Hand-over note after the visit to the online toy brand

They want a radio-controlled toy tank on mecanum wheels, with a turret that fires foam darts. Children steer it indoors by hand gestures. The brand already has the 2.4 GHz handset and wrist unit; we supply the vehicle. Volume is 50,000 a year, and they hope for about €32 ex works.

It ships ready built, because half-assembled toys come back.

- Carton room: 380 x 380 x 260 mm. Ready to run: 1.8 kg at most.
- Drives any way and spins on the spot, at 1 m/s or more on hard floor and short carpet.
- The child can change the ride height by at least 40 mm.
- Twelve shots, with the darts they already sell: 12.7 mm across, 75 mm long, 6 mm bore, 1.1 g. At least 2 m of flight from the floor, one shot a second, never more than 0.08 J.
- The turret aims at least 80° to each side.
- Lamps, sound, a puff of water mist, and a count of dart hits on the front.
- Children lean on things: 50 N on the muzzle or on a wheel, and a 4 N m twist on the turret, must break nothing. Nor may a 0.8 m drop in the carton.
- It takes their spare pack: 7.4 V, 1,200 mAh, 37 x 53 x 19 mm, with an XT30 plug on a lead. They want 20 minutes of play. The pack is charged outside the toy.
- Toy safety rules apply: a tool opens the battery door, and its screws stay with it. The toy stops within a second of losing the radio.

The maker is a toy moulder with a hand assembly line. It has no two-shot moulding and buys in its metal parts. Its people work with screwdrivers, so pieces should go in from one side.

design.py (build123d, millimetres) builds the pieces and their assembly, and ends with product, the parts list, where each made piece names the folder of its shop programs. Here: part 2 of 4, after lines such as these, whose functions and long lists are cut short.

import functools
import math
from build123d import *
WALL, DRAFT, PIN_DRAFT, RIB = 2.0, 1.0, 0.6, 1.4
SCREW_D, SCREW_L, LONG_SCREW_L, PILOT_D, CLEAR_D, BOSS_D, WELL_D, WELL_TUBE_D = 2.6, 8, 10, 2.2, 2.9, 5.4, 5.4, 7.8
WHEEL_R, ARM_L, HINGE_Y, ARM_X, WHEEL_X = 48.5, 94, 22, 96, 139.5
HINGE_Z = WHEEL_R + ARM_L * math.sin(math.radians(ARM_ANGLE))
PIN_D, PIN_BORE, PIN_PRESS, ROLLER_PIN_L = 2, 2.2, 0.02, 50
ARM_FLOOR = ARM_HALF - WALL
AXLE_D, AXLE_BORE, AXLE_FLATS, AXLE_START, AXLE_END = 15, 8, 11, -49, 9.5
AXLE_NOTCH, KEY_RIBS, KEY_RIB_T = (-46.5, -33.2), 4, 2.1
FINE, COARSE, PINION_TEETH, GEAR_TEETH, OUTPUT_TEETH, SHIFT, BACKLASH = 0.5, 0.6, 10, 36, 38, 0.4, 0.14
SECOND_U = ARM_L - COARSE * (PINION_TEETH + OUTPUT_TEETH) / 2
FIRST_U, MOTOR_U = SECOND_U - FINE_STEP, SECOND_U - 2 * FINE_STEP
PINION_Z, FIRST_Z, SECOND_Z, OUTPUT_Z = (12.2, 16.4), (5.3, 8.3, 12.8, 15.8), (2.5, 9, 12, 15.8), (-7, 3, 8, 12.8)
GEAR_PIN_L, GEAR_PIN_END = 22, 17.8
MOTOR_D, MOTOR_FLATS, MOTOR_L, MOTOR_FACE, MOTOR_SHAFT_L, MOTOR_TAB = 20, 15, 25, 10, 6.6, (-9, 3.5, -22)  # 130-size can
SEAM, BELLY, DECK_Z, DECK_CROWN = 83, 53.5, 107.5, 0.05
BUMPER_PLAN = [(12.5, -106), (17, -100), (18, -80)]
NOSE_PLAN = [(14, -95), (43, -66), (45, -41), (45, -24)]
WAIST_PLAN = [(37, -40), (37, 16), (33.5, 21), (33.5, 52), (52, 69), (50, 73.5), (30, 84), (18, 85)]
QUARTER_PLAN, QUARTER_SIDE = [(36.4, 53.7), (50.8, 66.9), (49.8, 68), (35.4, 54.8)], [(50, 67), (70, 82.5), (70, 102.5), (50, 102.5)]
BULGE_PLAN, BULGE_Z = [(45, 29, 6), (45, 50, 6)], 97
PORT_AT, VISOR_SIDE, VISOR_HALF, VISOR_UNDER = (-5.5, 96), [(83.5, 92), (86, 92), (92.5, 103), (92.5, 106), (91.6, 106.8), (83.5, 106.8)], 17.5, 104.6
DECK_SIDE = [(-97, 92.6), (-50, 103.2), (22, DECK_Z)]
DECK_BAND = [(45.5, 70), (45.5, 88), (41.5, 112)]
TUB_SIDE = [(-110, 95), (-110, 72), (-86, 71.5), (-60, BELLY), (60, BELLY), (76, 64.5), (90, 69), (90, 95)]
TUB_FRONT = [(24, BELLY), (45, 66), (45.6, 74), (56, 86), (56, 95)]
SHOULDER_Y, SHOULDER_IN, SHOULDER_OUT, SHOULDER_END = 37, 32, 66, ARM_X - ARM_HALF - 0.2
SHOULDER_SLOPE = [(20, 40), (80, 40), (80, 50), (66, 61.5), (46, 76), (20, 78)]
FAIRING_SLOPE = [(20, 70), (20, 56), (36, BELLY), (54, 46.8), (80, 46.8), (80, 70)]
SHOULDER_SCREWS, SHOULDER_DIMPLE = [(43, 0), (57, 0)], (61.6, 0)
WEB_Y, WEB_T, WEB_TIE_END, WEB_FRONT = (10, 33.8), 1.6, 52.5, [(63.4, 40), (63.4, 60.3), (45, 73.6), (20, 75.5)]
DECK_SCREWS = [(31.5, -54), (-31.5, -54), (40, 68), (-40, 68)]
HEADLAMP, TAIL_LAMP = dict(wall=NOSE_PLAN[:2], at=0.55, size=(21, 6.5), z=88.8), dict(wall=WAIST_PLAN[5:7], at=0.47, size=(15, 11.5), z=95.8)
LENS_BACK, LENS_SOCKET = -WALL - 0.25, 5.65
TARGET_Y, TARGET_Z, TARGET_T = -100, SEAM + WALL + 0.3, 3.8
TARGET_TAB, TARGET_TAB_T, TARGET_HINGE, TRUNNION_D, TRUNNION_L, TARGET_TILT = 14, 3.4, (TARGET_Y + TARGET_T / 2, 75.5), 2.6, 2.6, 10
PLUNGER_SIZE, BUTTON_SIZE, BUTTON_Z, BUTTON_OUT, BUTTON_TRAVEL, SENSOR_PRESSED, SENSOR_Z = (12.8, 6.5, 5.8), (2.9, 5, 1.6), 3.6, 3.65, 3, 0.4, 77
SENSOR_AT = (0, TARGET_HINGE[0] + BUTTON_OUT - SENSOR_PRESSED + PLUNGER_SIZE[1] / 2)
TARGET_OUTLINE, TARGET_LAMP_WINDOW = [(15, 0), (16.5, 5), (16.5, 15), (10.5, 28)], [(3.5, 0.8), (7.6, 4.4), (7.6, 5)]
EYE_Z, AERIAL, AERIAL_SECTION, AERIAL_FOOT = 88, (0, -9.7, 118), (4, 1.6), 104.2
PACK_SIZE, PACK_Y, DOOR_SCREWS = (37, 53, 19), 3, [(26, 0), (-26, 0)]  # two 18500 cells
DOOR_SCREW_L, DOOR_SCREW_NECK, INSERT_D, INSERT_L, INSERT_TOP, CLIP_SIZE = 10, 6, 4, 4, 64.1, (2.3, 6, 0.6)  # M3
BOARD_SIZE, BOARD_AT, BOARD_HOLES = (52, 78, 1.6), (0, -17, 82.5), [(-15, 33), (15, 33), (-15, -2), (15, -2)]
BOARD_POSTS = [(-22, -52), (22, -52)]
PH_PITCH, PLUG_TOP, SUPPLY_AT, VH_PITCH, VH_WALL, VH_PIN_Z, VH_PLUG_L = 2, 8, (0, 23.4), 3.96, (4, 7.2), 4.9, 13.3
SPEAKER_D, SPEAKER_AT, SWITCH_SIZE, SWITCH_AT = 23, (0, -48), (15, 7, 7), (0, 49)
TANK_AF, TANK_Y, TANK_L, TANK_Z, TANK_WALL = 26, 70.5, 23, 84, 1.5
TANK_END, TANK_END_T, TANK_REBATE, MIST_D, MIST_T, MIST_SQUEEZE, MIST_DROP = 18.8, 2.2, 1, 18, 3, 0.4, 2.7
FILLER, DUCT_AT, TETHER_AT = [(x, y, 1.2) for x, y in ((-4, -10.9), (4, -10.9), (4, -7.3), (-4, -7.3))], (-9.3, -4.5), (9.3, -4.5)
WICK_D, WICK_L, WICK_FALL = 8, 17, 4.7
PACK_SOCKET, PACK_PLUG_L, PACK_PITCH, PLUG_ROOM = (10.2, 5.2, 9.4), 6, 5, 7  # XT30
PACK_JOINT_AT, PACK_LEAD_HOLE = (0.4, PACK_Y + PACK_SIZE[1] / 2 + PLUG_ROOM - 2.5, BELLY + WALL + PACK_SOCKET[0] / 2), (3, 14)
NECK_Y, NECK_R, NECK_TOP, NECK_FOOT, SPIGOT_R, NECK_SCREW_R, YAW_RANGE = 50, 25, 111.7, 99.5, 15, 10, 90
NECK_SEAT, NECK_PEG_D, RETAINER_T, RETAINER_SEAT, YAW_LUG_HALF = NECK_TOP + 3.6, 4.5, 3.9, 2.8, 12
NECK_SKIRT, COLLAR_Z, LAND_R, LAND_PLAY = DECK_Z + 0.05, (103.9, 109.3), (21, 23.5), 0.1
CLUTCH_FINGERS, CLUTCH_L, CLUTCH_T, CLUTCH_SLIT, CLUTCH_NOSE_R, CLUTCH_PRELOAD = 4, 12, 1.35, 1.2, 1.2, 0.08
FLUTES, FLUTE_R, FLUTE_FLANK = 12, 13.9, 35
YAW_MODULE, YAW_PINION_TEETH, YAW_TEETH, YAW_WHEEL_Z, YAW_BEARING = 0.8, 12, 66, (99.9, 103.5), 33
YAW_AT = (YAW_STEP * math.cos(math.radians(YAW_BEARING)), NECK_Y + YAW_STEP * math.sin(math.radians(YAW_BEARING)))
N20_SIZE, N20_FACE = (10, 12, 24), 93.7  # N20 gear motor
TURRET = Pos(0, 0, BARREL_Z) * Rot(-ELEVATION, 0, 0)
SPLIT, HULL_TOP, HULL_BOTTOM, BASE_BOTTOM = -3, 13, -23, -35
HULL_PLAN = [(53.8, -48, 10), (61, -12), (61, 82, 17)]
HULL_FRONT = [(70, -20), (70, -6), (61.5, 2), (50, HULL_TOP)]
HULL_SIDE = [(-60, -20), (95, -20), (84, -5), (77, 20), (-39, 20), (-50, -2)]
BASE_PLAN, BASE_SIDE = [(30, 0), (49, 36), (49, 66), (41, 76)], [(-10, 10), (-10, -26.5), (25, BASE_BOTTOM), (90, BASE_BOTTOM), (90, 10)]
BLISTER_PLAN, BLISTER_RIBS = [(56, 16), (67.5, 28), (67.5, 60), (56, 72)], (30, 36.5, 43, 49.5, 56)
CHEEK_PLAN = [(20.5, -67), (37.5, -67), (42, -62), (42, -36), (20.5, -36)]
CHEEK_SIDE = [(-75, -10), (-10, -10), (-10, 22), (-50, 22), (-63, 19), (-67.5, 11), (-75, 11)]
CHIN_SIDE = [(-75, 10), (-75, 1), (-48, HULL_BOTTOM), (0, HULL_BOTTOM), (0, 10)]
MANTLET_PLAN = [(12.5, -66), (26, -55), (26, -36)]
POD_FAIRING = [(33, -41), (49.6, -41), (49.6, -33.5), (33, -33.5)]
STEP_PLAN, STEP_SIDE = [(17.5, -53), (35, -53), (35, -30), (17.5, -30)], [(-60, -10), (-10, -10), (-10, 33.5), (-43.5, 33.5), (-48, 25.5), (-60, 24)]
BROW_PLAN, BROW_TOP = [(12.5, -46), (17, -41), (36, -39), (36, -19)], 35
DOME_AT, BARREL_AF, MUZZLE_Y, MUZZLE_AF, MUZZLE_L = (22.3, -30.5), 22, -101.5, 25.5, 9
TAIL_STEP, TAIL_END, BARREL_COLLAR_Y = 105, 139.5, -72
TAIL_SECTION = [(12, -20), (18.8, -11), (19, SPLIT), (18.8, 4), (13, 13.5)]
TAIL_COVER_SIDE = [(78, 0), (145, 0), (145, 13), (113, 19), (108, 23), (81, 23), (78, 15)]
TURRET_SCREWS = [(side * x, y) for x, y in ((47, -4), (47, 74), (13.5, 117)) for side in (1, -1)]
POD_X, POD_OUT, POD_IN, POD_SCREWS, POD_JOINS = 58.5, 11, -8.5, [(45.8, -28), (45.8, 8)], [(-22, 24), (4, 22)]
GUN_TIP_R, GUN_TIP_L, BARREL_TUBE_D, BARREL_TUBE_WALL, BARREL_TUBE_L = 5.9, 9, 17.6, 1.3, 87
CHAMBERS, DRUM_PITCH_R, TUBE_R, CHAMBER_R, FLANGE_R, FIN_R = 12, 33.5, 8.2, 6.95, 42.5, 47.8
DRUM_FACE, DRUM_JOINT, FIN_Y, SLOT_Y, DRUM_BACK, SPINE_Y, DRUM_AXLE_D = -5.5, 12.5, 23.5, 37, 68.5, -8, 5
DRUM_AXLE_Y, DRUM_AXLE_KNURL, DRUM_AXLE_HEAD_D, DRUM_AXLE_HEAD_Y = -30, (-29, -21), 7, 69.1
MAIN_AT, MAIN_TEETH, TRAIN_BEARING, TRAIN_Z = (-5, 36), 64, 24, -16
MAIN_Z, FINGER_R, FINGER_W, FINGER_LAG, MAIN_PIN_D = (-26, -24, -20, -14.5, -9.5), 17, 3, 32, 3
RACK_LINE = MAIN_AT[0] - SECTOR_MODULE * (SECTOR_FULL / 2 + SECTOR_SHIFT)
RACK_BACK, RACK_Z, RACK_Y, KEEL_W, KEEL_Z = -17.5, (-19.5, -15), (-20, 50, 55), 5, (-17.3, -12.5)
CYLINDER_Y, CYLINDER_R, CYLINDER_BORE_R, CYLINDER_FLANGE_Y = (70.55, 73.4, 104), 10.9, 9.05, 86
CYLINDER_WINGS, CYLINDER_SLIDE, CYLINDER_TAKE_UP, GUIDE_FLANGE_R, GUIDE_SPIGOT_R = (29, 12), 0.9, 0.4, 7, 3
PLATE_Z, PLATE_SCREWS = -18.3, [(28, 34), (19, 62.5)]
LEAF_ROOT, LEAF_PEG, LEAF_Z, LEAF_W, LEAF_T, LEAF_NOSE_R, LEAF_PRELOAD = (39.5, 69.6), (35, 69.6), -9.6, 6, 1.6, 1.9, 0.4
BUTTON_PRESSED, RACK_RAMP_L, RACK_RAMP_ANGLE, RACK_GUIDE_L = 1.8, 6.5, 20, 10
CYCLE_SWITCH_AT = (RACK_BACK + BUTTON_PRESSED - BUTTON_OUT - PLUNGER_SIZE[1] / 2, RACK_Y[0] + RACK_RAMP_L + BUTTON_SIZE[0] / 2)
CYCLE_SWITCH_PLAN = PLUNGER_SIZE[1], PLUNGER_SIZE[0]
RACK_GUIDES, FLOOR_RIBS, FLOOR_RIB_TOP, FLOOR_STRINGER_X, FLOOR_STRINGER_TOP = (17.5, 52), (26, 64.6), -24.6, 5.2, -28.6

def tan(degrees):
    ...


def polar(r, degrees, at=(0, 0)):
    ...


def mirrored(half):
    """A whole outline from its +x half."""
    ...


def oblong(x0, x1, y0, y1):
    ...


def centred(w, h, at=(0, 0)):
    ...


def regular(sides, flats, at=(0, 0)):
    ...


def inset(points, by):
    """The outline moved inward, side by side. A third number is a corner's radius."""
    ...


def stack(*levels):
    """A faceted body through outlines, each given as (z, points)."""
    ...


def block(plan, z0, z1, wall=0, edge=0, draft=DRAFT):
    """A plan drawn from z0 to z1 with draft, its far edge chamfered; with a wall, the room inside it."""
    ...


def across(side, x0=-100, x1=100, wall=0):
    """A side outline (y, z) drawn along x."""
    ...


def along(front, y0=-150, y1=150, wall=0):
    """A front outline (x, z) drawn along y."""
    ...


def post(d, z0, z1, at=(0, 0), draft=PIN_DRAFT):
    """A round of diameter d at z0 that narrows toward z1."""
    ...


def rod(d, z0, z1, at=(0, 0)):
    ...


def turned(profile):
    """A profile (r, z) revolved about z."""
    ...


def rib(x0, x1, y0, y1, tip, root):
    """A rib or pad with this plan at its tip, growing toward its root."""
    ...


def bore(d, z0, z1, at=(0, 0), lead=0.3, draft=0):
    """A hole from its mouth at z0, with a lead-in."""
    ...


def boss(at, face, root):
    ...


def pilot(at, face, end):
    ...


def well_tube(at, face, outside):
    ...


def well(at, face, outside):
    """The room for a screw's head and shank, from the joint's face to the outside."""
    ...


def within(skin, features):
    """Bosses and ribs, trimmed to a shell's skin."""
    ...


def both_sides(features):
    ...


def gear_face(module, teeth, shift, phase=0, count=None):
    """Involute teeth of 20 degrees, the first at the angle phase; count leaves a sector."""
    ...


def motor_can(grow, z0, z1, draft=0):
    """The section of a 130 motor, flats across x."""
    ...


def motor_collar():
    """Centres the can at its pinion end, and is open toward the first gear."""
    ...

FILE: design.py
def make_door_clip():
    groove, outside, thickness = CLIP_SIZE
    with BuildPart() as clip:
        with BuildSketch():
            Circle(outside / 2)
            Circle(groove / 2, mode=Mode.SUBTRACT)
            Rectangle(outside, groove - 0.2, align=(Align.MIN, Align.CENTER), mode=Mode.SUBTRACT)
        extrude(amount=thickness)
    return clip.part


def make_door_insert():
    with BuildPart() as insert:
        add(turned(oblong(1.5, INSERT_D / 2, -INSERT_L, 0)))
    return insert.part


def make_dowel(d, length):
    with BuildPart() as pin:
        Cylinder(d / 2, length, align=(Align.CENTER, Align.CENTER, Align.MIN))
        chamfer(pin.edges().filter_by(GeomType.CIRCLE), d / 10)
    return pin.part


def make_motor_can():
    tab_x, tab_y, tab_z = MOTOR_TAB
    with BuildPart() as motor:
        add([motor_can(0, -MOTOR_L, 0), rod(10, -MOTOR_L - 2, -MOTOR_L), rod(6, 0, 1.6)])
        with Locations((tab_x + 1, tab_y, tab_z), (tab_x + 1, -tab_y, tab_z)):
            Box(2, 2, 0.4)
        add(rod(PIN_D + 0.06, -MOTOR_L, 1.6), mode=Mode.SUBTRACT)
    return motor.part


def make_motor_shaft():
    with BuildPart() as shaft:
        add(rod(PIN_D, 0.1 - MOTOR_L, MOTOR_SHAFT_L))
    return shaft.part


# ---------------------------------------------------------------- body

def lamp_plane(lamp, side=1):
    """The middle of a lens on the outer face of its wall: x along the wall, y up, z outward."""
    a, b = (Vector(side * x, y) for x, y in lamp["wall"])
    outward = (b - a).cross(Vector(0, 0, side)).normalized()
    up = Vector(0, 0, 1) - outward * tan(DRAFT)
    return Plane(a + (b - a) * lamp["at"] + up * (lamp["z"] - SEAM) + Vector(0, 0, SEAM), x_dir=up.cross(outward), z_dir=outward + Vector(0, 0, tan(DRAFT)))


def lamp_notch(lamp, gap, top):
    """From the seam up to top, through the wall: the deck's notch for a lens, or the tub's tongue under it."""
    plane, half, depth = lamp_plane(lamp), lamp["size"][0] / 2 + gap, (-WALL - 1, 1) if gap > 0 else (0.4 - WALL, -0.1)
    plan = [tuple(plane.from_local_coords((u, 0, w)))[:2] for u, w in oblong(-half, half, *depth)]
    return block(plan, SEAM, top, draft=PIN_DRAFT)


def tank_outline(grow=0):
    half = TANK_AF / 2
    return inset(mirrored([(half - 5, -half), (half, 5 - half), (half, half - 5), (half - 5, half)]), -grow)


def tank_notch(way, y0=78):
    """The way for the tank through the tail wall, below (-1) or above (1) the seam."""
    half = TANK_AF / 2 + 0.05
    return along(mirrored([(half + 0.3, SEAM - way), (half, TANK_Z + way * (half - 5)), (half - 5, TANK_Z + way * half)]), y0, 95)


def quarter_panels(end):
    """Raised plates on the flared rear walls, from the seam up or down."""
    return both_sides([block(QUARTER_PLAN, SEAM, end) & across(QUARTER_SIDE)])


def deck_roof(wall):
    """The bowed top, falling away to both sides of a centre ridge."""
    start, middle, end = [(0, y, z - wall) for y, z in DECK_SIDE]
    side = Face(Wire([Edge.make_three_point_arc(start, middle, end), *Wire.make_polygon([end, (0, 100, end[2]), (0, 100, 60), (0, start[1], 60), start], close=False).edges()]))
    return Solid.extrude(side, (70, 0, -70 * DECK_CROWN)) + Solid.extrude(side, (-70, 0, -70 * DECK_CROWN))


@functools.cache
def deck_skin(wall=0):
    with BuildPart() as skin:
        add(block(mirrored(NOSE_PLAN), SEAM, 115, wall) & along(mirrored(DECK_BAND), wall=wall))
        add(block(mirrored(WAIST_PLAN), SEAM, 115, wall))
        add(deck_roof(wall), mode=Mode.INTERSECT)
        add(block(mirrored(BULGE_PLAN), SEAM, BULGE_Z, wall, 1.5))
        if wall < WALL:
            add(block(mirrored(BUMPER_PLAN), SEAM, SEAM + WALL, wall))
    return skin.part


def deck_slides():
    """Steel that draws forward from the blue lamp's eye, backward from under the visor, and sideways from the two ports."""
    front = along(centred(8, 4, (0, EYE_Z)), -130, -108).fuse(Plane.XZ.offset(90) * rod(3.2, 0, 20, (0, EYE_Z)))
    rear = along(mirrored([(VISOR_HALF + 0.3, SEAM), (VISOR_HALF + 0.3, VISOR_UNDER + 0.6)]), 84, 130)
    return front, rear, *both_sides([across(oblong(PORT_AT[0] - 6.5, PORT_AT[0] + 6.5, SEAM, PORT_AT[1] + 6.5), 36, 80)])


def make_deck():
    neck, (hinge_y, hinge_z) = (0, NECK_Y), TARGET_HINGE
    target_stop = hinge_y + (SEAM + WALL - hinge_z) * tan(TARGET_TILT)
    with BuildPart() as deck:
        add([deck_skin(), *quarter_panels(DECK_Z), post(2 * NECK_R + 1.6, DECK_Z - WALL, DECK_Z, neck, 10)])
        add(deck_skin(WALL), mode=Mode.SUBTRACT)
        visor = across(VISOR_SIDE) & block(centred(2 * VISOR_HALF, 300), VISOR_SIDE[0][1], DECK_Z)
        add(visor - BORE_AXIS * block(oblong(WALL - VISOR_HALF + 0.4, VISOR_HALF - WALL - 0.4, -VISOR_UNDER, -SEAM), 83, 95, draft=-DRAFT))
        port = turned([(0, 36), (5.6, 36), (5.2, 38), (4, 38), (3.7, 37.1), (2.2, 37.1), (1.9, 38), (0, 38)])
        add(both_sides([Plane.YZ * port.moved(Pos(*PORT_AT))]))
        # The collar with its thickening and thrust land, a pip that keeps the yaw motor down, the yaw stops, the bosses and the keepers of the target's hinge
        add([post(2 * NECK_R + 4, DECK_Z - 1.6, COLLAR_Z[0], neck, 3), post(2 * SPIGOT_R + 4.4, DECK_Z - 1, COLLAR_Z[1], neck, DRAFT), post(4, DECK_Z - 2.4, N20_FACE + 10.3, YAW_AT, 3)])
        add(Pos(*neck) * turned(oblong(*LAND_R, YAW_WHEEL_Z[1] + LAND_PLAY, COLLAR_Z[0])))
        add(both_sides([rib(TARGET_TAB / 2 + 0.5, TARGET_TAB / 2 + 2.3, hinge_y - 1.2, hinge_y + 1.2, hinge_z + TRUNNION_D / 2 + 0.2, SEAM)]))
        for way in (1, -1):
            stop = [polar(r, -90 + way * (YAW_RANGE + YAW_LUG_HALF + a), neck) for r, a in ((SPIGOT_R + 1, 0), (NECK_R - 2.2, 0), (NECK_R - 2.2, 14), (SPIGOT_R + 1, 14))]
            add(block(stop, DECK_Z - 0.5, DECK_Z + 2, draft=0))
        add(within(deck_skin(1), [boss(at, SEAM, DECK_Z) for at in DECK_SCREWS]))
        add([pilot(at, SEAM, 98) for at in DECK_SCREWS], mode=Mode.SUBTRACT)
        add(bore(2 * SPIGOT_R + 0.2, COLLAR_Z[1], COLLAR_Z[0], neck, 0.5, PIN_DRAFT), mode=Mode.SUBTRACT)
        add(both_sides([lamp_notch(lamp, 0.2, lamp["z"] + lamp["size"][1] / 2 + 0.1) for lamp in (HEADLAMP, TAIL_LAMP)]), mode=Mode.SUBTRACT)
        add([tank_notch(1), block(oblong(-TARGET_TAB / 2 - 0.25, TARGET_TAB / 2 + 0.25, -110, target_stop), SEAM, SEAM + WALL, draft=0)], mode=Mode.SUBTRACT)
        add([Plane.XZ.offset(90) * rod(3.2, 0, 6, (0, EYE_Z)), block(inset(centred(*AERIAL_SECTION, AERIAL[:2]), -0.05), AERIAL_FOOT, DECK_Z, draft=PIN_DRAFT)], mode=Mode.SUBTRACT)
    return deck.part


def make_dummy_aerial():
    """Soft, so that it bends under a hand."""
    with BuildPart() as aerial:
        add(block(centred(*AERIAL_SECTION), 0, AERIAL[2] - AERIAL_FOOT, draft=PIN_DRAFT))
        add(block(centred(8, 5), 0, -1.2))
    return aerial.part


def axle_barrel(y, way, wall=0):
    """The faceted sleeve round a stub axle, above (1) or below (-1) the hinge plane."""
    return block(oblong(45.8, SHOULDER_END, y - 10.2, y + 10.2), HINGE_Z, HINGE_Z + way * 10, wall) & across(regular(8, 20.6, (y, HINGE_Z)), wall=wall)


def axle_seat(y):
    """Round at the sleeve, flatted at the key ribs."""
    plane = Plane.YZ.offset(ARM_X)
    flats = stack(*[(HINGE_Z + z, centred(200, AXLE_FLATS + 0.14 - 2 * abs(z) * tan(PIN_DRAFT), (0, y))) for z in (-10, 0, 10)])
    return plane * post(AXLE_D + 0.1, -ARM_FLOOR, AXLE_NOTCH[1], (y, HINGE_Z), 0.5), (plane * rod(AXLE_D + 0.1, AXLE_START, AXLE_NOTCH[1], (y, HINGE_Z))) & flats


def key_ribs(y, root, half=10):
    x0, x1 = ARM_X + AXLE_NOTCH[0] + 0.3, ARM_X + AXLE_NOTCH[1] - 0.3
    pitch = (x1 - x0 - KEY_RIB_T) / (KEY_RIBS - 1)
    return [rib(x0 + k * pitch, x0 + k * pitch + KEY_RIB_T, y - half, y + half, HINGE_Z, root) for k in range(KEY_RIBS)]


@functools.cache
def tub_skin(wall=0):
    with BuildPart() as skin:
        add([block(mirrored(plan), SEAM, 45, wall) for plan in (BUMPER_PLAN, NOSE_PLAN, WAIST_PLAN, BULGE_PLAN)])
        add(across(TUB_SIDE, wall=wall), mode=Mode.INTERSECT)
        add(along(mirrored(TUB_FRONT), wall=wall), mode=Mode.INTERSECT)
        add(block(centred(2 * SHOULDER_OUT, 2 * SHOULDER_Y), HINGE_Z, BELLY, wall))
        for y in (HINGE_Y, -HINGE_Y):
            fairing = block(oblong(20, SHOULDER_OUT, math.copysign(8, y), math.copysign(SHOULDER_Y, y)), HINGE_Z, 40, wall) & along(FAIRING_SLOPE, wall=wall)
            add(both_sides([fairing, *([] if wall else [axle_barrel(y, -1)])]))
    return skin.part


def shoulder_gap():
    """Where a shoulder cover stands in for the tub's wall."""
    return block(oblong(24, 90, -SHOULDER_Y - 0.1, SHOULDER_Y + 0.1), HINGE_Z, SEAM + 1, draft=-PIN_DRAFT)


def bay_plan(grow=0):
    x, y = PACK_SIZE[0] / 2 + 0.5, PACK_SIZE[1] / 2 + 0.5
    return inset(oblong(-x, x, PACK_Y - y, PACK_Y + y + PLUG_ROOM), -grow)


def door_plan(grow=0):
    _, (x, y0), (_, y1), _ = bay_plan(1.6)
    ear = DOOR_SCREWS[0][0] + 3.8
    return inset(mirrored([(x, y0), (x, -5), (ear, -4), (ear, 4), (x, 5), (x, y1)]), -grow)


def shoulder_webs():
    """Four webs from shoulder to shoulder, which carry the stub axles' moments across the tub."""
    webs = [rib(-70, 70, way * y - WEB_T / 2, way * y + WEB_T / 2, SEAM - 7, 45) & along(mirrored(WEB_FRONT)) for y in WEB_Y for way in (1, -1)]
    webs += both_sides([rib(SHOULDER_IN - 0.6 - WEB_T, SHOULDER_IN - 0.6, way * WEB_Y[1], way * WEB_TIE_END, SEAM - 9, 45) for way in (1, -1)])
    webs += both_sides([rib(SHOULDER_OUT - reach, SHOULDER_OUT, way * (HINGE_Y + side * 8.8), way * y, HINGE_Z, 45) for way in (1, -1) for side, y, reach in zip((-1, 1), WEB_Y, (12, 5.5))])
    for way in (1, -1):  # they grow into the shoulders' walls and the speaker's ring
        webs += both_sides([rib(x, SHOULDER_OUT, way * y0, way * y1, HINGE_Z, 45) for x, y0, y1 in ((21, WEB_Y[1] - WEB_T / 2, SHOULDER_Y - 1), (60, WEB_Y[0] - WEB_T / 2, WEB_Y[0] + WEB_T / 2))])
    webs.append(rib(-6.5, 6.5, -WEB_Y[1] - 3, -WEB_Y[1], BELLY + WALL + 5, 45))
    return within(tub_skin(1) + block(centred(2 * SHOULDER_OUT - WALL, 2 * SHOULDER_Y - WALL), HINGE_Z - 1, SEAM, draft=0), webs)


def target_mount():
    """Forks for the target's trunnions, its front stops on a tongue that closes the deck's notch, and the pocket of its switch."""
    (y, z), half, front, r = TARGET_HINGE, TARGET_TAB / 2, BUMPER_PLAN[0][1], TRUNNION_D / 2 + 0.1
    switch = centred(*PLUNGER_SIZE[:2], SENSOR_AT)
    with BuildPart() as mount:
        add(both_sides([rib(half + 0.3, half + 2.3, y - 3.2, y + 3.2, z + 3, 70), rib(3, 3 + RIB, front + 1.2, y - TARGET_TAB_T - 0.03, SEAM + WALL, 70)]))
        add(block(inset(switch, -RIB), SENSOR_Z + 2.5, 70, draft=-DRAFT))
        add([Plane.YZ * rod(2 * r, -15, 15, TARGET_HINGE), block(centred(30, 2 * r, (0, y)), z, z + 3, draft=-3)], mode=Mode.SUBTRACT)
        add([block(inset(switch, -0.05), SENSOR_Z, SENSOR_Z + 2.5, draft=0), block(inset(switch, 1), SENSOR_Z, 70)], mode=Mode.SUBTRACT)
    return [*within(tub_skin(1) + block(centred(30, 6, (0, front + 3)), SEAM, SEAM + WALL, draft=0), mount.solids()), block(oblong(-half - 0.15, half + 0.15, front, front + WALL), SEAM, SEAM + WALL)]


def yaw_motor_pocket():
    """Crush ribs grip the motor's gearbox, next to the pinion."""
    (w, d, h), (x, y) = N20_SIZE, YAW_AT
    ribs = [(x + a * u, y + b * v) for u, v in ((w / 2 + 0.56, d / 2 - 2), (w / 2 - 1.3, d / 2 + 0.56)) for a in (1, -1) for b in (1, -1)]
    return block(inset(centred(w, d, YAW_AT), -0.1), N20_FACE - h, N20_FACE, draft=-0.5) - [turned([(0, N20_FACE - h), (0.6, N20_FACE - h), (0.6, N20_FACE - 4), (0.2, N20_FACE - 3), (0, N20_FACE - 3)]).moved(Pos(*at)) for at in ribs]


def make_tub():
    floor, roof = BELLY + WALL, BELLY + WALL + PACK_SIZE[2] + 0.3
    board_holes = [(x + BOARD_AT[0], y + BOARD_AT[1]) for x, y in BOARD_HOLES]
    motor_foot, plug_room = N20_FACE - N20_SIZE[2], (PACK_Y + PACK_SIZE[1] / 2 + 0.35, bay_plan(-0.3)[2][1])
    with BuildPart() as tub:
        add([tub_skin(), *quarter_panels(BELLY)])
        add([tub_skin(WALL), *both_sides([shoulder_gap()])], mode=Mode.SUBTRACT)
        add(both_sides([lamp_notch(lamp, -0.05, lamp["z"] - lamp["size"][1] / 2 - 0.1) for lamp in (HEADLAMP, TAIL_LAMP)]))
        add([block(oblong(way * 5.5, way * 9, -106.7, -105), SEAM, 72.5, edge=0.3) for way in (1, -1)])
        add(both_sides([block(oblong(30, 60, -63, -44), 50, SEAM - 3, draft=3) - block(inset(mirrored(NOSE_PLAN), 0.9), SEAM, 45)]), mode=Mode.SUBTRACT)
        # Everything inside the tub and under its belly
        add([block(door_plan(1.8), floor + WALL, floor - 0.5, draft=-DRAFT), block(bay_plan(1.8), floor, roof + WALL)])
        add([*shoulder_webs(), *target_mount(), *[boss(at, BOARD_AT[2], roof + 1) for at in board_holes], *[post(2 * INSERT_D, INSERT_TOP, floor, at, -PIN_DRAFT) for at in DOOR_SCREWS]])
        add([post(SPEAKER_D + 3, floor + 5, floor, SPEAKER_AT, -DRAFT), block(centred(SWITCH_SIZE[0] + 3, SWITCH_SIZE[1] + 3, SWITCH_AT), floor + 5, floor, draft=-DRAFT)])
        add(within(tub_skin(1), [*[well_tube(at, SEAM, BELLY) for at in DECK_SCREWS], *[post(3.4, BOARD_AT[2], BELLY, at, -PIN_DRAFT) for at in BOARD_POSTS],
                                 *[rib(-17, 17, y, y + RIB, 80, BELLY) for y in (TANK_Y - TANK_WALL - RIB - 0.3, TANK_Y + TANK_WALL + 0.3)]]))
        add([post(WELL_TUBE_D, SEAM, SEAM + 1.5, at) - bore(BOSS_D + 0.15, SEAM + 1.5, SEAM, at) for at in DECK_SCREWS[2:]])
        add(within(tub_skin(1), [block(centred(N20_SIZE[0] + 3.6, N20_SIZE[1] + 3.6, YAW_AT), SEAM, BELLY, draft=-PIN_DRAFT)]))
        add(rib(YAW_AT[0] - 6.7, YAW_AT[0] + 6.7, YAW_AT[1] - 7.7, YAW_AT[1] + 7.7, N20_FACE - 3, SEAM))
        add(both_sides([*within(tub_skin(1), [key for y in (HINGE_Y, -HINGE_Y) for key in key_ribs(y, 45, HINGE_Y - WEB_Y[0])]), *[rod(WELL_TUBE_D, BELLY + 1, HINGE_Z, at) for at in SHOULDER_SCREWS]]))
        add(both_sides([seat for y in (HINGE_Y, -HINGE_Y) for seat in axle_seat(y)]), mode=Mode.SUBTRACT)
        add([block(bay_plan(), floor, roof), block(door_plan(0.15), floor, BELLY, draft=-DRAFT)], mode=Mode.SUBTRACT)
        add(block(oblong(*PACK_LEAD_HOLE, plug_room[0] + 1.2, plug_room[1]), roof, roof + WALL, draft=0), mode=Mode.SUBTRACT)
        add(both_sides([rib(PACK_SIZE[0] / 2 - 2.5, PACK_SIZE[0] / 2 + 1.5, plug_room[0], plug_room[0] + 1.2, floor + 4, roof + 1)]))
        add([*[well(at, SEAM, BELLY) for at in DECK_SCREWS], *both_sides([well(at, HINGE_Z, BELLY) for at in SHOULDER_SCREWS])], mode=Mode.SUBTRACT)
        add([pilot(at, BOARD_AT[2], roof + 0.8) for at in board_holes], mode=Mode.SUBTRACT)
        for at in DOOR_SCREWS:
            add([bore(INSERT_D - 0.08, INSERT_TOP, INSERT_TOP - INSERT_L, at), bore(3.3, floor + 0.9, INSERT_TOP, at), rod(CLIP_SIZE[1] + 0.6, floor, floor + 0.9, at)], mode=Mode.SUBTRACT)
        add([bore(SPEAKER_D, floor + 5, floor, SPEAKER_AT), *[rod(2.2, BELLY, floor, polar(r, a, SPEAKER_AT)) for r, a in [(0, 0), *[(6, k * 60) for k in range(6)]]]], mode=Mode.SUBTRACT)
        add([block(centred(*SWITCH_SIZE[:2], SWITCH_AT), floor, floor + 5, draft=-PIN_DRAFT), block(centred(8, 3.6, SWITCH_AT), floor, BELLY, draft=-DRAFT)], mode=Mode.SUBTRACT)
        add(yaw_motor_pocket(), mode=Mode.SUBTRACT)
        add(within(tub_skin(WALL), [block(centred(8, 10, YAW_AT), motor_foot, BELLY), block(oblong(YAW_AT[0] - 2.5, YAW_AT[0] + 2.5, YAW_AT[1] - 10, YAW_AT[1]), SEAM, BELLY)]), mode=Mode.SUBTRACT)
        add(block(oblong(YAW_AT[0] - 2.5, YAW_AT[0] + 2.5, YAW_AT[1] - 10, YAW_AT[1]), SEAM, N20_FACE, draft=-DRAFT), mode=Mode.SUBTRACT)
        add(tank_notch(-1, TANK_Y + 1), mode=Mode.SUBTRACT)
    return tub.part


@functools.cache
def shoulder_skin(wall=0):
    """The left cover; the room is open toward the body."""
    start = SHOULDER_IN - 10
    with BuildPart() as skin:
        add(block(oblong(start, SHOULDER_OUT, -SHOULDER_Y, SHOULDER_Y), HINGE_Z, 90, wall) & along(SHOULDER_SLOPE, wall=wall))
        add([block(oblong(start, 45.6, way * 23.5, way * SHOULDER_Y), HINGE_Z, SEAM, wall) for way in (1, -1)])
        add([block(oblong(start, 37.6, -30, 30), HINGE_Z, SEAM, wall), block(oblong(start, 44, -8.5, 8.5), HINGE_Z, SEAM - 1, wall, 3)])
        if not wall:
            add([axle_barrel(y, 1) for y in (HINGE_Y, -HINGE_Y)])
            add(block(oblong(SHOULDER_IN, 90, -50, 50), HINGE_Z, 90), mode=Mode.INTERSECT)
    return skin.part


def make_shoulder_cover():
    with BuildPart() as cover:
        add(shoulder_skin())
        # Raised bars in U-shaped frames, like two dampers; a sunk panel with a dimple between them; and ribs on the corner blocks
        frame = [(63, -7.3), (49, -7.3), (46.6, -4.6), (46.6, 4.6), (49, 7.3), (63, 7.3), (63, 4.7), (50.2, 4.7), (49, 3.4), (49, -3.4), (50.2, -4.7), (63, -4.7)]
        bars = [Pos(0, y) * block(plan, 60, 80, draft=PIN_DRAFT) for y in (HINGE_Y - 1, 1 - HINGE_Y) for plan in (frame, oblong(51.5, 63, -1.3, 1.3))]
        add([bar & along(SHOULDER_SLOPE, wall=-1.3) for bar in bars])
        add([block(centred(2.4, 1.6, (45, way * y)), 74, SEAM - 1.5, edge=0.4) for y in (26.5, 30, 33.5) for way in (1, -1)])
        add(block(oblong(47, 63, -7, 7), 60, 80, draft=-5) - along(SHOULDER_SLOPE, wall=0.7), mode=Mode.SUBTRACT)
        add(shoulder_skin(WALL), mode=Mode.SUBTRACT)
        # Bosses and key ribs
        add(within(shoulder_skin(1), [*[boss(at, HINGE_Z, SEAM) for at in SHOULDER_SCREWS], *[key for y in (HINGE_Y, -HINGE_Y) for key in key_ribs(y, SEAM)]]))
        add(within(shoulder_skin(1), [post(6, 59.6, 70, SHOULDER_DIMPLE, -DRAFT)]))
        add([*[pilot(at, HINGE_Z, top) for at, top in zip(SHOULDER_SCREWS, (74, 64.6))], post(3.4, 61.2, 70, SHOULDER_DIMPLE, -3)], mode=Mode.SUBTRACT)
        add([seat for y in (HINGE_Y, -HINGE_Y) for seat in axle_seat(y)], mode=Mode.SUBTRACT)
    return cover.part


def make_battery_door():
    with BuildPart() as door:
        add(block(door_plan(), WALL, 0))
        add([rod(3.2, 0, WALL, at) for at in DOOR_SCREWS], mode=Mode.SUBTRACT)
        add([block(centred(16, 1.4, (0, PACK_Y + y)), 0, 0.6, draft=15) for y in (16, 19, 22)], mode=Mode.SUBTRACT)
    return door.part


def target_lead_in():
    """The ramp at the foot of the target's tab, which leads it in past the switch's button."""
    back, foot = -TARGET_T / 2, TARGET_HINGE[1] - TARGET_Z
    return across([(foot, back), (foot + 2.5, back), (foot, back + 0.9)], -BUTTON_SIZE[0], BUTTON_SIZE[0])


def make_target_plate():
    """x across, y up from the bumper, z forward. The lowest window clears the blue lamp as the plate rocks, and its slanted corners join the plate to the tab."""
    back, face, foot = -TARGET_T / 2, TARGET_T / 2, TARGET_HINGE[1] - TARGET_Z
    shield = mirrored([(5, 6.5), (8.2, 9), (8.2, 16), (5, 18.5)])
    with BuildPart() as plate:
        add(block(mirrored(TARGET_OUTLINE), back, face, draft=PIN_DRAFT))
        # The tab, which rocks on its trunnions and presses the hit sensor
        add(across([(foot, back), (1, back), (1, back + TARGET_TAB_T + 0.06), (foot, back + TARGET_TAB_T - 0.6)], -TARGET_TAB / 2, TARGET_TAB / 2))
        add(both_sides([Plane.YZ * rod(TRUNNION_D, TARGET_TAB / 2 - 3, TARGET_TAB / 2 + TRUNNION_L, (foot, back))]))
        add(target_lead_in(), mode=Mode.SUBTRACT)
        add(block(shield, face, face + 1.3, draft=20))
        add(both_sides([block([(9, 0.3), (11.2, 0.3), (11.2, 19), (9.6, 27.5), (7.6, 27.5), (9, 19)], face, face + 1.6, draft=8)]))
        add(block(inset(shield, 2.2), face + 1.3, face + 0.4, draft=20), mode=Mode.SUBTRACT)
        add([block(mirrored([(7.6, 20.3), (6.6, 25.6)]), face, back, draft=2), block(mirrored(TARGET_LAMP_WINDOW), face, back, draft=2),
             *both_sides([block([(12.3, 4), (14.6, 6), (14.6, 14.5), (12.3, 18.5)], face, back, draft=2)])], mode=Mode.SUBTRACT)
    return plate.part


def lens(lamp, socket):
    """z outward from the wall's face; the flange lies on the wall's inside."""
    w, h = lamp["size"]
    back = LENS_BACK
    with BuildPart() as glass:
        add(block(centred(w, h), back, 0.5, edge=0.7))
        add(block(centred(w + 4, h - 1), back, back - 1.2))
        add([block(centred(1, h - 2.4, (k * w / 4, 0)), 0.5, 0.1, draft=25) for k in (-1, 1)], mode=Mode.SUBTRACT)
        if socket:
            add(post(5.3, back - 1.2, -LENS_SOCKET))
            add(bore(3.08, -LENS_SOCKET, -1.2, lead=0.15), mode=Mode.SUBTRACT)
    return glass.part


def make_headlamp_lens():
    return lens(HEADLAMP, True)


def make_tail_lens():
    return lens(TAIL_LAMP, False)


def make_tank():
    """z runs rearward from the open end, y down. The disc's leads run forward through a dry duct."""
    shoulder, inside = TANK_END - TANK_REBATE, TANK_END - TANK_END_T
    with BuildPart() as tank:
        add([block(tank_outline(), 0, shoulder, draft=PIN_DRAFT), block(tank_outline(-1.2), shoulder, TANK_END), block(centred(TANK_AF + 5, TANK_AF - 11), 0, TANK_WALL)])
        add(block(tank_outline(-TANK_WALL), 0, inside, draft=PIN_DRAFT), mode=Mode.SUBTRACT)
        add(post(5.4, 0, inside, DUCT_AT, -PIN_DRAFT))
        add([post(3.2, 0, TANK_END, DUCT_AT), rod(WICK_D - 0.6, inside, TANK_END, (0, MIST_DROP)), block(FILLER, inside, TANK_END, draft=0)], mode=Mode.SUBTRACT)
    return tank.part


def make_mist_cover():
    """Welded on the tank's end. It squeezes the disc's silicone seat, and shuts the disc and its leads in."""
    seat, mist = TANK_END + MIST_T - MIST_SQUEEZE, (0, MIST_DROP)
    with BuildPart() as cover:
        add(block(tank_outline(-0.2), TANK_END - TANK_REBATE, TANK_L, edge=1, draft=PIN_DRAFT))
        # The rebate, the rooms of the disc, its leads and the tether's barb, the outlet and the filler
        add([block(tank_outline(-1.15), TANK_END, TANK_END - TANK_REBATE, draft=-DRAFT), rod(MIST_D + 0.1, TANK_END, seat, mist), rod(3.6, TANK_END, seat, TETHER_AT)], mode=Mode.SUBTRACT)
        add(block([(DUCT_AT[0] - 1.5, DUCT_AT[1] - 1.5, 1.2), (-4, DUCT_AT[1] - 1.5), (-4, 0), (DUCT_AT[0] - 1.5, 0, 1.2)], TANK_END, seat, draft=0), mode=Mode.SUBTRACT)
        add([post(5, seat, TANK_L, mist, -40), rod(2, seat, TANK_L, TETHER_AT), block(FILLER, TANK_END, TANK_L, draft=-3)], mode=Mode.SUBTRACT)
    return cover.part


def make_tank_lid():
    with BuildPart() as lid:
        add(block(tank_outline(), 0, -TANK_WALL))
        add(block(tank_outline(-TANK_WALL - 0.05), 0, 1.5))
        add(block(tank_outline(-TANK_WALL - 1.25), 0, 1.5, draft=-DRAFT), mode=Mode.SUBTRACT)
        add([rod(6, 0, 1.5, DUCT_AT), rod(3.2, -TANK_WALL, 0, DUCT_AT)], mode=Mode.SUBTRACT)
        add(post(3, 0, TANK_END - WICK_L, (0, MIST_DROP + WICK_FALL), 3))  # presses the wick onto the disc
    return lid.part


def make_filler_plug():
    """Vented, and tied to the cover by a strap and a barb. z runs rearward from the cover's face."""
    (x0, y0, _), (x1, y1, _), (x, y), skin = FILLER[0], FILLER[2], TETHER_AT, TANK_L - TANK_END - MIST_T + MIST_SQUEEZE
    strap = [(x0 - 3.4, y0 + 1), (x0, y0 + 1), (x0, y1 - 0.4), (x0 - 2, y1 - 0.4), (x0 - 2, y - 0.7), (x, y - 0.7), (x, y + 1.1), (x0 - 3.4, y + 1.1)]
    with BuildPart() as plug:
        add([block(inset(FILLER, -0.3), 0, TANK_END - TANK_L - 1.6, edge=0.5), block(inset(FILLER, -0.8), 0, 1.2), block(strap, 0, 1)])
        add(turned([(0, -skin - 1.8), (0.6, -skin - 1.8), (1.4, -skin - 0.3), (1.4, -skin), (0.95, -skin), (0.95, 0), (1.9, 0), (1.8, 1), (0, 1)]).moved(Pos(x, y)))
        add(post(1.2, -8, 1.2, (0, (y0 + y1) / 2)), mode=Mode.SUBTRACT)
    return plug.part


# ---------------------------------------------------------------- turret yaw

def neck_screws():
    return [(0, way * NECK_SCREW_R) for way in (1, -1)]


def neck_pegs():
    return [(way * NECK_SCREW_R, 0) for way in (1, -1)]

def make_neck():
    """The turret rides on its greased skirt."""
    under = NECK_TOP - WALL
    with BuildPart() as neck:
        add(turned([(0, NECK_TOP), (NECK_R - 0.6, NECK_TOP), (NECK_R - 0.05, NECK_TOP - 0.6), (NECK_R, NECK_SKIRT), (NECK_R - 1.8, NECK_SKIRT), (NECK_R - 1.9, under),
                    (SPIGOT_R, under), (SPIGOT_R - 0.11, NECK_FOOT + 0.4), (SPIGOT_R - 0.5, NECK_FOOT), (SPIGOT_R - 2.4, NECK_FOOT), (SPIGOT_R - 2.6, under), (0, under)]))
        # Pegs, bosses, stop lug and the flutes of the slip clutch
        add([turned([(0, 0), (NECK_PEG_D / 2, 0), (NECK_PEG_D / 2, 2.3), (NECK_PEG_D / 2 - 0.4, 2.7), (0, 2.7)]).moved(Pos(*at, NECK_TOP)) for at in neck_pegs()])
        add([boss(at, NECK_FOOT, under) for at in neck_screws()])
        add([rib(-1.5, 1.5, way * (NECK_SCREW_R + 1.5), way * (SPIGOT_R - 1.5), NECK_FOOT + 0.5, under) for way in (1, -1)])
        add(block([polar(r, -90 + way * YAW_LUG_HALF) for r, way in ((SPIGOT_R + 3, -1), (NECK_R - 1, -1), (NECK_R - 1, 1), (SPIGOT_R + 3, 1))], under, DECK_Z + 0.3, draft=0))
        with PolarLocations(FLUTE_R, FLUTES):
            add(block([(0, 0), (1.5, -1.5 / tan(FLUTE_FLANK)), (1.5, 1.5 / tan(FLUTE_FLANK))], NECK_FOOT, COLLAR_Z[0], draft=PIN_DRAFT), mode=Mode.SUBTRACT)
        add([rod(10, under, NECK_TOP), *[pilot(at, face, NECK_SEAT - LONG_SCREW_L - 0.3) for at in neck_screws() for face in (NECK_TOP, NECK_FOOT)]], mode=Mode.SUBTRACT)
    return neck.part


def make_yaw_wheel():
    """Four sprung fingers, two trailing each way, lie in the neck's flutes and ratchet past them at about 0.12 N m.
    The solid ring outside them lies between the lands of deck and retainer, and holds the turret down."""
    high, inner, tip = YAW_WHEEL_Z[1] - YAW_WHEEL_Z[0], SPIGOT_R + 0.4, -CLUTCH_NOSE_R - 0.2
    outer, nose = inner + CLUTCH_T, FLUTE_R + CLUTCH_NOSE_R / math.cos(math.radians(FLUTE_FLANK)) - CLUTCH_PRELOAD
    window = [(10.5, tip - CLUTCH_SLIT), (outer + CLUTCH_SLIT, tip - CLUTCH_SLIT), (outer + CLUTCH_SLIT, CLUTCH_L, 0.5), (outer, CLUTCH_L, 0.5), (outer, tip), (inner, tip),
              (inner, CLUTCH_L, 0.5), (CLUTCH_L + 2.5, CLUTCH_L), (10.5, 8)]
    with BuildPart() as wheel:
        extrude(gear_face(YAW_MODULE, YAW_TEETH, -0.3, YAW_BEARING + 180 / YAW_TEETH), high)
        add(post(2 * SPIGOT_R, 0, high, draft=-PIN_DRAFT), mode=Mode.SUBTRACT)
        with PolarLocations(0, CLUTCH_FINGERS // 2):
            add([block(plan, 0, high, draft=-PIN_DRAFT) for plan in (window, [(y, x, *r) for x, y, *r in window])], mode=Mode.SUBTRACT)
        with PolarLocations(nose, CLUTCH_FINGERS):
            add(post(2 * CLUTCH_NOSE_R, 0, high))
    return wheel.part


def make_neck_retainer():
    """Its raised rim bears on the yaw wheel, clear of the fingers."""
    (inner, outer), land = LAND_R, YAW_WHEEL_Z[0] - LAND_PLAY - NECK_FOOT
    with BuildPart() as retainer:
        add(turned([(5.5, 0), (inner, 0), (inner, land), (outer, land), (outer - 0.05, -2.3), (SPIGOT_R + 3.8, -2.3), (SPIGOT_R + 1.5, -RETAINER_T), (5.6, -RETAINER_T)]))
        add([rod(d, -RETAINER_T, z, at) for at in neck_screws() for d, z in ((CLEAR_D, 0), (WELL_D, -RETAINER_SEAT))], mode=Mode.SUBTRACT)
    return retainer.part


def flatted(d, z0, z1):
    """The 3 mm shaft of an N20 gear motor, 2.5 over its flat."""
    return rod(d, z0, z1) & block(oblong(-d, d / 2 - 0.5, -d, d), z0, z1, draft=0)


def make_yaw_pinion():
    with BuildPart() as pinion:
        extrude(gear_face(YAW_MODULE, YAW_PINION_TEETH, 0.3, YAW_BEARING + 180), 4)
        add(post(6.4, 0, -3))
        add(flatted(2.94, -3, 4), mode=Mode.SUBTRACT)
    return pinion.part


# ---------------------------------------------------------------- bought units

def make_yaw_motor():
    with BuildPart() as motor:
        Box(*N20_SIZE, align=(Align.CENTER, Align.CENTER, Align.MAX))
        add([rod(4, 0, 0.7), *[block(centred(1.5, 0.4, (0, way * 3)), -N20_SIZE[2], -N20_SIZE[2] - 1.5, draft=0) for way in (1, -1)]])
        add(rod(3.06, -8, 0.7), mode=Mode.SUBTRACT)
    return motor.part


def make_yaw_shaft():
    with BuildPart() as shaft:
        add([rod(3, -7.9, 1.4), flatted(3, 1.4, 10)])
    return shaft.part


def make_pack():
    with BuildPart() as pack:
        Box(*PACK_SIZE, align=(Align.CENTER, Align.CENTER, Align.MIN))
        fillet(pack.edges().filter_by(Axis.Y), PACK_SIZE[2] / 2 - 0.5)
    return pack.part


def make_pack_socket():
    with BuildPart() as socket:
        Box(*PACK_SOCKET, align=(Align.CENTER, Align.CENTER, Align.MAX))
        with Locations((0, 0, -PACK_SOCKET[2])):
            Box(PACK_SOCKET[0] - 1.6, PACK_SOCKET[1] - 1.6, 10, mode=Mode.SUBTRACT)
    return socket.part


def make_pack_plug():
    with BuildPart() as plug:
        Box(*PACK_SOCKET[:2], PACK_PLUG_L, align=(Align.CENTER, Align.CENTER, Align.MAX))
        Box(PACK_SOCKET[0] - 1.56, PACK_SOCKET[1] - 1.56, 5, align=(Align.CENTER, Align.CENTER, Align.MIN))
    return plug.part


def make_speaker():
    with BuildPart() as speaker:
        add(turned([(0, 1.5), (SPEAKER_D / 2 - 1.5, 0), (SPEAKER_D / 2, 0), (SPEAKER_D / 2, 3), (7, 4.5), (7, 7), (0, 7)]))
    return speaker.part


def make_main_switch():
    with BuildPart() as switch:
        Box(*SWITCH_SIZE, align=(Align.CENTER, Align.CENTER, Align.MIN))
        with Locations((2, 0, -1.5)):
            Box(3, 3, 3)
        with Locations((0, 0, SWITCH_SIZE[2] + 1.5), (4.5, 0, SWITCH_SIZE[2] + 1.5)):
            Box(0.5, 1.6, 3)
    return switch.part


def make_lamp():
    with BuildPart() as lamp:
        add(rod(3, 1, 5.16))
        fillet(lamp.edges().sort_by(Axis.Z)[-1], 1.4)
        add([rod(3.8, 0, 1), *[rod(0.5, -4, 0, (way * 1.25, 0)) for way in (1, -1)]])
    return lamp.part


def make_mist_disc():
    with BuildPart() as disc:
        add(turned([(0, 0), (MIST_D / 2, 0), (MIST_D / 2, MIST_T), (5.5, MIST_T), (4, 0.8), (0, 0.8)]))
    return disc.part


def make_wick():
    """It leaves its hole straight, and falls to the tank's floor."""
    with BuildPart() as wick:
        with BuildSketch():
            Circle(WICK_D / 2)
        extrude(amount=-TANK_END_T)
        extrude(wick.faces().sort_by(Axis.Z)[0], math.hypot(WICK_L - TANK_END_T, WICK_FALL), (0, WICK_FALL, TANK_END_T - WICK_L))
    return wick.part


def make_board_socket():
    """JST PH header, two poles; the slot in its front wall keys the plug."""
    with BuildPart() as socket:
        Box(2 * PH_PITCH + 1.9, 4.5, 6, align=(Align.CENTER, Align.CENTER, Align.MIN))
        add([block(centred(2 * PH_PITCH + 0.9, 3.5), 1.8, 6, draft=0), block(centred(1.2, 2, (0, 2)), 1.8, 6, draft=0)], mode=Mode.SUBTRACT)
    return socket.part


def make_lead_plug():
    """JST PH housing, two poles."""
    with BuildPart() as plug:
        add([block(centred(2 * PH_PITCH + 0.95, 3.55), 1.8, 6, draft=0), block(centred(1, 1, (0, 1.75)), 1.8, 6, draft=0)])
        add(block(centred(2 * PH_PITCH + 1.8, 4.5), 6, PLUG_TOP, draft=0))
    return plug.part


def make_supply_socket():
    """JST VH header, two poles, side entry; y runs from its solder pins toward the plug."""
    with BuildPart() as socket:
        add(block(oblong(-VH_PITCH, VH_PITCH, *VH_WALL), 0, 8.5, draft=0))
        for x in (-VH_PITCH / 2, VH_PITCH / 2):
            add([block(centred(1.14, 1.14, (x, 0)), -BOARD_SIZE[2] - 1, VH_PIN_Z + 0.57, draft=0), along(centred(1.14, 1.14, (x, VH_PIN_Z)), 0, 14.9)])
    return socket.part


def make_supply_plug():
    """JST VH housing, two poles, with its latch."""
    start = VH_WALL[1]
    with BuildPart() as plug:
        add([along(oblong(-VH_PITCH, VH_PITCH, 1.2, 8.5), start, start + VH_PLUG_L), along(oblong(-2.2, 2.2, 8.5, 10.3), start - 2, start + 9)])
        add([along(centred(1.1, 1.1, (x, VH_PIN_Z)), start, start + 8.5) for x in (-VH_PITCH / 2, VH_PITCH / 2)], mode=Mode.SUBTRACT)
    return plug.part


def make_main_board():
    with BuildPart() as board:
        with BuildSketch():
            RectangleRounded(*BOARD_SIZE[:2], 2)
            with Locations(*BOARD_HOLES):
                Circle(1.35, mode=Mode.SUBTRACT)
            with Locations(SUPPLY_AT), GridLocations(VH_PITCH, 0, 2, 1):
                Circle(0.85, mode=Mode.SUBTRACT)
        extrude(amount=BOARD_SIZE[2])
    return board.part


# ---------------------------------------------------------------- turret shells

BORE_AXIS = Plane((0, 0, 0), x_dir=(1, 0, 0), z_dir=(0, 1, 0))  # z runs back along the barrel, y down
DRUM_AXIS = Pos(0, 0, DRUM_PITCH_R) * BORE_AXIS.location * Rot(0, 0, 90)  # x points to the lowest chamber
POD_PLANE = Plane.YZ.offset(POD_X)
TRAIN = Pos(*polar(COARSE * (PINION_TEETH + MAIN_TEETH) / 2 + SECOND_U, TRAIN_BEARING, MAIN_AT), TRAIN_Z) * Rot(0, 0, TRAIN_BEARING + 180) * Rot(180, 0, 0)


def train_at(u):
    """Where a shaft of the gear train stands in the turret."""
    return tuple((TRAIN * Pos(u, 0)).position)[:2]


def barrel_section():
    half, corner = BARREL_AF / 2, BARREL_AF / 2 * tan(22.5)
    return mirrored([(corner, -half), (half - 0.05, -corner), (half, SPLIT), (half - 0.15, corner), (corner, half)])


def turret_ends(top, wall):
    """Barrel and tail, from the split up or down."""
    barrel = along(barrel_section(), wall=wall) & block(oblong(-20, 20, MUZZLE_Y + 3 - 3 * wall, -50), SPLIT, top, wall)
    return [barrel, along(mirrored(TAIL_SECTION), wall=wall) & block(oblong(-30, 30, 60, TAIL_END), SPLIT, top, wall)]


@functools.cache
def turret_lower_skin(wall=0):
    with BuildPart() as skin:
        add([*both_sides([block(CHEEK_PLAN, SPLIT, -30, wall)]), block(mirrored(MANTLET_PLAN), SPLIT, -30, wall)])
        add(across(CHIN_SIDE, wall=wall), mode=Mode.INTERSECT)
        add([block(mirrored(HULL_PLAN), SPLIT, HULL_BOTTOM, wall, 3), block(mirrored(BLISTER_PLAN), SPLIT, -12, wall, 4), *turret_ends(-30, wall)])
        add(block(mirrored(BASE_PLAN), -15, -40, wall) & across(BASE_SIDE, wall=wall))
    return skin.part


def dome(wall):
    profile = [(-3, 25), (9.8, 25), (9.5, 38), (7, 39.8), (6.8, 43), (5, 45.4), (-3, 45.4)]
    return turned([(max(r, 0), z) for r, z in inset(profile, wall)]).moved(Pos(*DOME_AT))


@functools.cache
def turret_upper_skin(wall=0):
    with BuildPart() as skin:
        add(block(mirrored(HULL_PLAN), SPLIT, 25, wall) & along(mirrored(HULL_FRONT), wall=wall) & across(HULL_SIDE, wall=wall))
        add([block(mirrored(BLISTER_PLAN), SPLIT, 5, wall, 4), *turret_ends(30, wall)])
        add(block(oblong(-13.5, 13.5, 76, TAIL_END - 2), 5, 30, wall) & across(TAIL_COVER_SIDE, wall=wall) & along(mirrored([(20, -5), (20, 13), (6, 27)]), wall=wall))
        add([block(mirrored(MANTLET_PLAN), SPLIT, 14.5, wall, 4), block(oblong(-7, 7, -88.5, -60), 3, 16, wall, 3)])
        add([block(mirrored(BROW_PLAN), 5, BROW_TOP, wall, 1.5), block(oblong(-6, 6, -40, SPINE_Y + 0.5), 5, DRUM_PITCH_R + 5.2, wall, 1.5)])
        add(both_sides([block(CHEEK_PLAN, SPLIT, 30, wall) & across(CHEEK_SIDE, wall=wall), block(STEP_PLAN, 10, 40, wall) & across(STEP_SIDE, wall=wall), dome(wall)]))
        add(both_sides([block(POD_FAIRING, 5, 26, wall, 2)]))
    return skin.part


def turret_sleeves(top):
    """The collar at the barrel's root and the wider end of the tail, from the split up or down."""
    return [along(barrel_section(), wall=-0.8) & block(oblong(-20, 20, BARREL_COLLAR_Y, -55), SPLIT, top),
            along(mirrored(TAIL_SECTION), wall=-0.5) & block(oblong(-30, 30, TAIL_STEP, TAIL_END), SPLIT, top)]


def blister_ribs(top):
    return both_sides([block(oblong(62, 68.8, y - 1.6, y + 1.6), SPLIT, top, draft=3) & along(mirrored([(69, SPLIT), (68.8, top / 2 + SPLIT / 2), (64.5, top), (0, top)])) for y in BLISTER_RIBS])


def cylinder_saddles(root, rear_stop):
    """The cylinder slides in them; its flange lies between the first two."""
    places = [CYLINDER_FLANGE_Y - CYLINDER_TAKE_UP - RIB, *([CYLINDER_FLANGE_Y + WALL + CYLINDER_SLIDE + 0.04] if rear_stop else []), 101]
    return [rib(-18, 18, y, y + RIB, SPLIT, root) for y in places]


def guide_fork(gap=0):
    """Two prongs on the tail wall, between which the spring's guide stands before the turret is closed."""
    return both_sides([block(oblong(GUIDE_SPIGOT_R + 0.05 - gap, GUIDE_FLANGE_R + gap, TAIL_END - WALL - 5 * gap, TAIL_END + 5 * gap), SPLIT, GUIDE_FLANGE_R + gap)])


def make_turret_lower():
    floor, base_floor = HULL_BOTTOM + WALL, BASE_BOTTOM + WALL
    upright = TURRET.inverse() * Pos(0, NECK_Y)
    pin_seats = [train_at(u) for u in (FIRST_U, SECOND_U)]
    with BuildPart() as shell:
        add([turret_lower_skin(), *turret_sleeves(-30), *blister_ribs(-11.5)])
        add([post(4.2, HULL_BOTTOM + 1, HULL_BOTTOM - 3, (way * 22, y), 3) for way in (1, -1) for y in (-18.5, -6.5)])
        add([turret_lower_skin(WALL), *both_sides([post(4.6, -14, -8, (29.5, -59.5), 8) - across(CHIN_SIDE, wall=1)])], mode=Mode.SUBTRACT)
        # The neck's seat and the ribs that carry it, and the bosses, guides and saddles of the launcher
        add([*guide_fork(), upright * post(2 * NECK_R - 1.2, NECK_TOP + 2.7, NECK_TOP, draft=3) & block(centred(200, 200), -50, base_floor - 0.5), *[upright * rod(6.2, NECK_TOP + 2, NECK_SEAT, at) for at in neck_screws()]])
        add([*[rod(5, base_floor, TRAIN_Z - FIRST_Z[3] - 0.2, at) for at in pin_seats], post(7, MAIN_Z[0] - 0.1, base_floor, MAIN_AT, -DRAFT)])
        add(within(turret_lower_skin(1), [
            *[well_tube(at, SPLIT, HULL_BOTTOM) for at in TURRET_SCREWS], *[boss(at, PLATE_Z, BASE_BOTTOM) for at in PLATE_SCREWS], boss(LEAF_ROOT, LEAF_Z, BASE_BOTTOM),
            *cylinder_saddles(-30, True), *[rib(way * 12.2, way * 13.6, CYLINDER_FLANGE_Y - 1, CYLINDER_FLANGE_Y + 3.5, -CYLINDER_WINGS[1] / 2 - 0.15, -30) for way in (1, -1)],
            post(4, -20, BASE_BOTTOM, polar(3.4, 38, LEAF_ROOT), -PIN_DRAFT), post(4, LEAF_Z, BASE_BOTTOM, LEAF_PEG, -PIN_DRAFT), post(2, LEAF_Z, LEAF_Z + LEAF_T, LEAF_PEG), rib(-10, 10, -12.5, -11, SPLIT, HULL_BOTTOM),
            rib(RACK_BACK - 2.2, RACK_LINE + 1, 9.6, 11.2, RACK_Z[1] - 0.3, BASE_BOTTOM),
            *[rib(RACK_BACK - RACK_GUIDE_L, RACK_BACK - 0.15, y, y + 1.8, RACK_Z[1] - 0.3, BASE_BOTTOM) for y in RACK_GUIDES],
            *[rib(-50, 50, y, y + RIB, FLOOR_RIB_TOP, BASE_BOTTOM) for y in FLOOR_RIBS], *both_sides([rib(FLOOR_STRINGER_X, FLOOR_STRINGER_X + RIB, 5, 76, FLOOR_STRINGER_TOP, BASE_BOTTOM)]),
            block(inset(centred(*CYCLE_SWITCH_PLAN, CYCLE_SWITCH_AT), -RIB), floor + 3, HULL_BOTTOM, draft=-DRAFT)]))
        add(within(turret_lower_skin(1), [TRAIN * motor_collar()]))
        add([well(at, SPLIT, HULL_BOTTOM) for at in TURRET_SCREWS], mode=Mode.SUBTRACT)
        add([*[pilot(at, PLATE_Z, base_floor + 1) for at in PLATE_SCREWS], pilot(LEAF_ROOT, LEAF_Z, -29), bore(MAIN_PIN_D - 2 * PIN_PRESS, MAIN_Z[0] - 0.1, base_floor - 0.5, MAIN_AT),
             *[bore(PIN_D - PIN_PRESS, TRAIN_Z - FIRST_Z[3] - 0.2, TRAIN_Z - GEAR_PIN_END, at) for at in pin_seats]], mode=Mode.SUBTRACT)
        add([rod(d, BASE_BOTTOM - 3, base_floor + 2, tuple((upright * Pos(*at, NECK_TOP + 2)).position)[:2])
             for d, at in [(8, (0, 0)), *[(CLEAR_D + 0.1, at) for at in neck_screws()], *[(NECK_PEG_D + 0.25, at) for at in neck_pegs()]]], mode=Mode.SUBTRACT)
        add([BORE_AXIS * rod(2 * CYLINDER_R + 0.3, 80, 104), BORE_AXIS * rod(BARREL_TUBE_D + 0.1, -14, -10), block(oblong(-KEEL_W / 2 - 0.15, KEEL_W / 2 + 0.15, 80, 104), KEEL_Z[0] - 0.15, SPLIT, draft=-PIN_DRAFT),
             block(oblong(RACK_BACK - 0.15, RACK_LINE - 1.1, 8, 13), RACK_Z[0] - 0.1, RACK_Z[1], draft=-PIN_DRAFT),
             block(inset(centred(*CYCLE_SWITCH_PLAN, CYCLE_SWITCH_AT), -0.05), floor, floor + 3, draft=0),
             block(centred(PLUNGER_SIZE[1], BUTTON_SIZE[0] + 1, (RACK_BACK, CYCLE_SWITCH_AT[1])), RACK_Z[0] - 0.3, RACK_Z[1], draft=0)], mode=Mode.SUBTRACT)
    return shell.part


def cheek_dimples():
    front = CHEEK_PLAN[0][1]
    return both_sides([BORE_AXIS * post(5.6, front - 0.3, front + 1.1, (x, -1.5), 20) for x in (25, 33.5)])


def cheek_slide():
    """Steel that draws forward out of the dimples."""
    return along(oblong(-40, 40, SPLIT, 5), -125, -104).fuse(*both_sides([along(oblong(21.4, 36.9, SPLIT, 5), -105, CHEEK_PLAN[0][1] + 1.5)]))


def drum_axle_hole(end=SPINE_Y + 1):
    return BORE_AXIS * rod(DRUM_AXLE_D - 0.04, DRUM_AXLE_Y, end, (0, -DRUM_PITCH_R))


def drum_window():
    return block(mirrored([(39.5, SPINE_Y + 0.6), (39.5, FIN_Y - 2.5), (44.5, FIN_Y - 2.5), (44.5, FIN_Y + 4), (39.5, FIN_Y + 4), (39.5, DRUM_BACK + 3)]), HULL_TOP - 3, HULL_TOP + 0.5, draft=0)
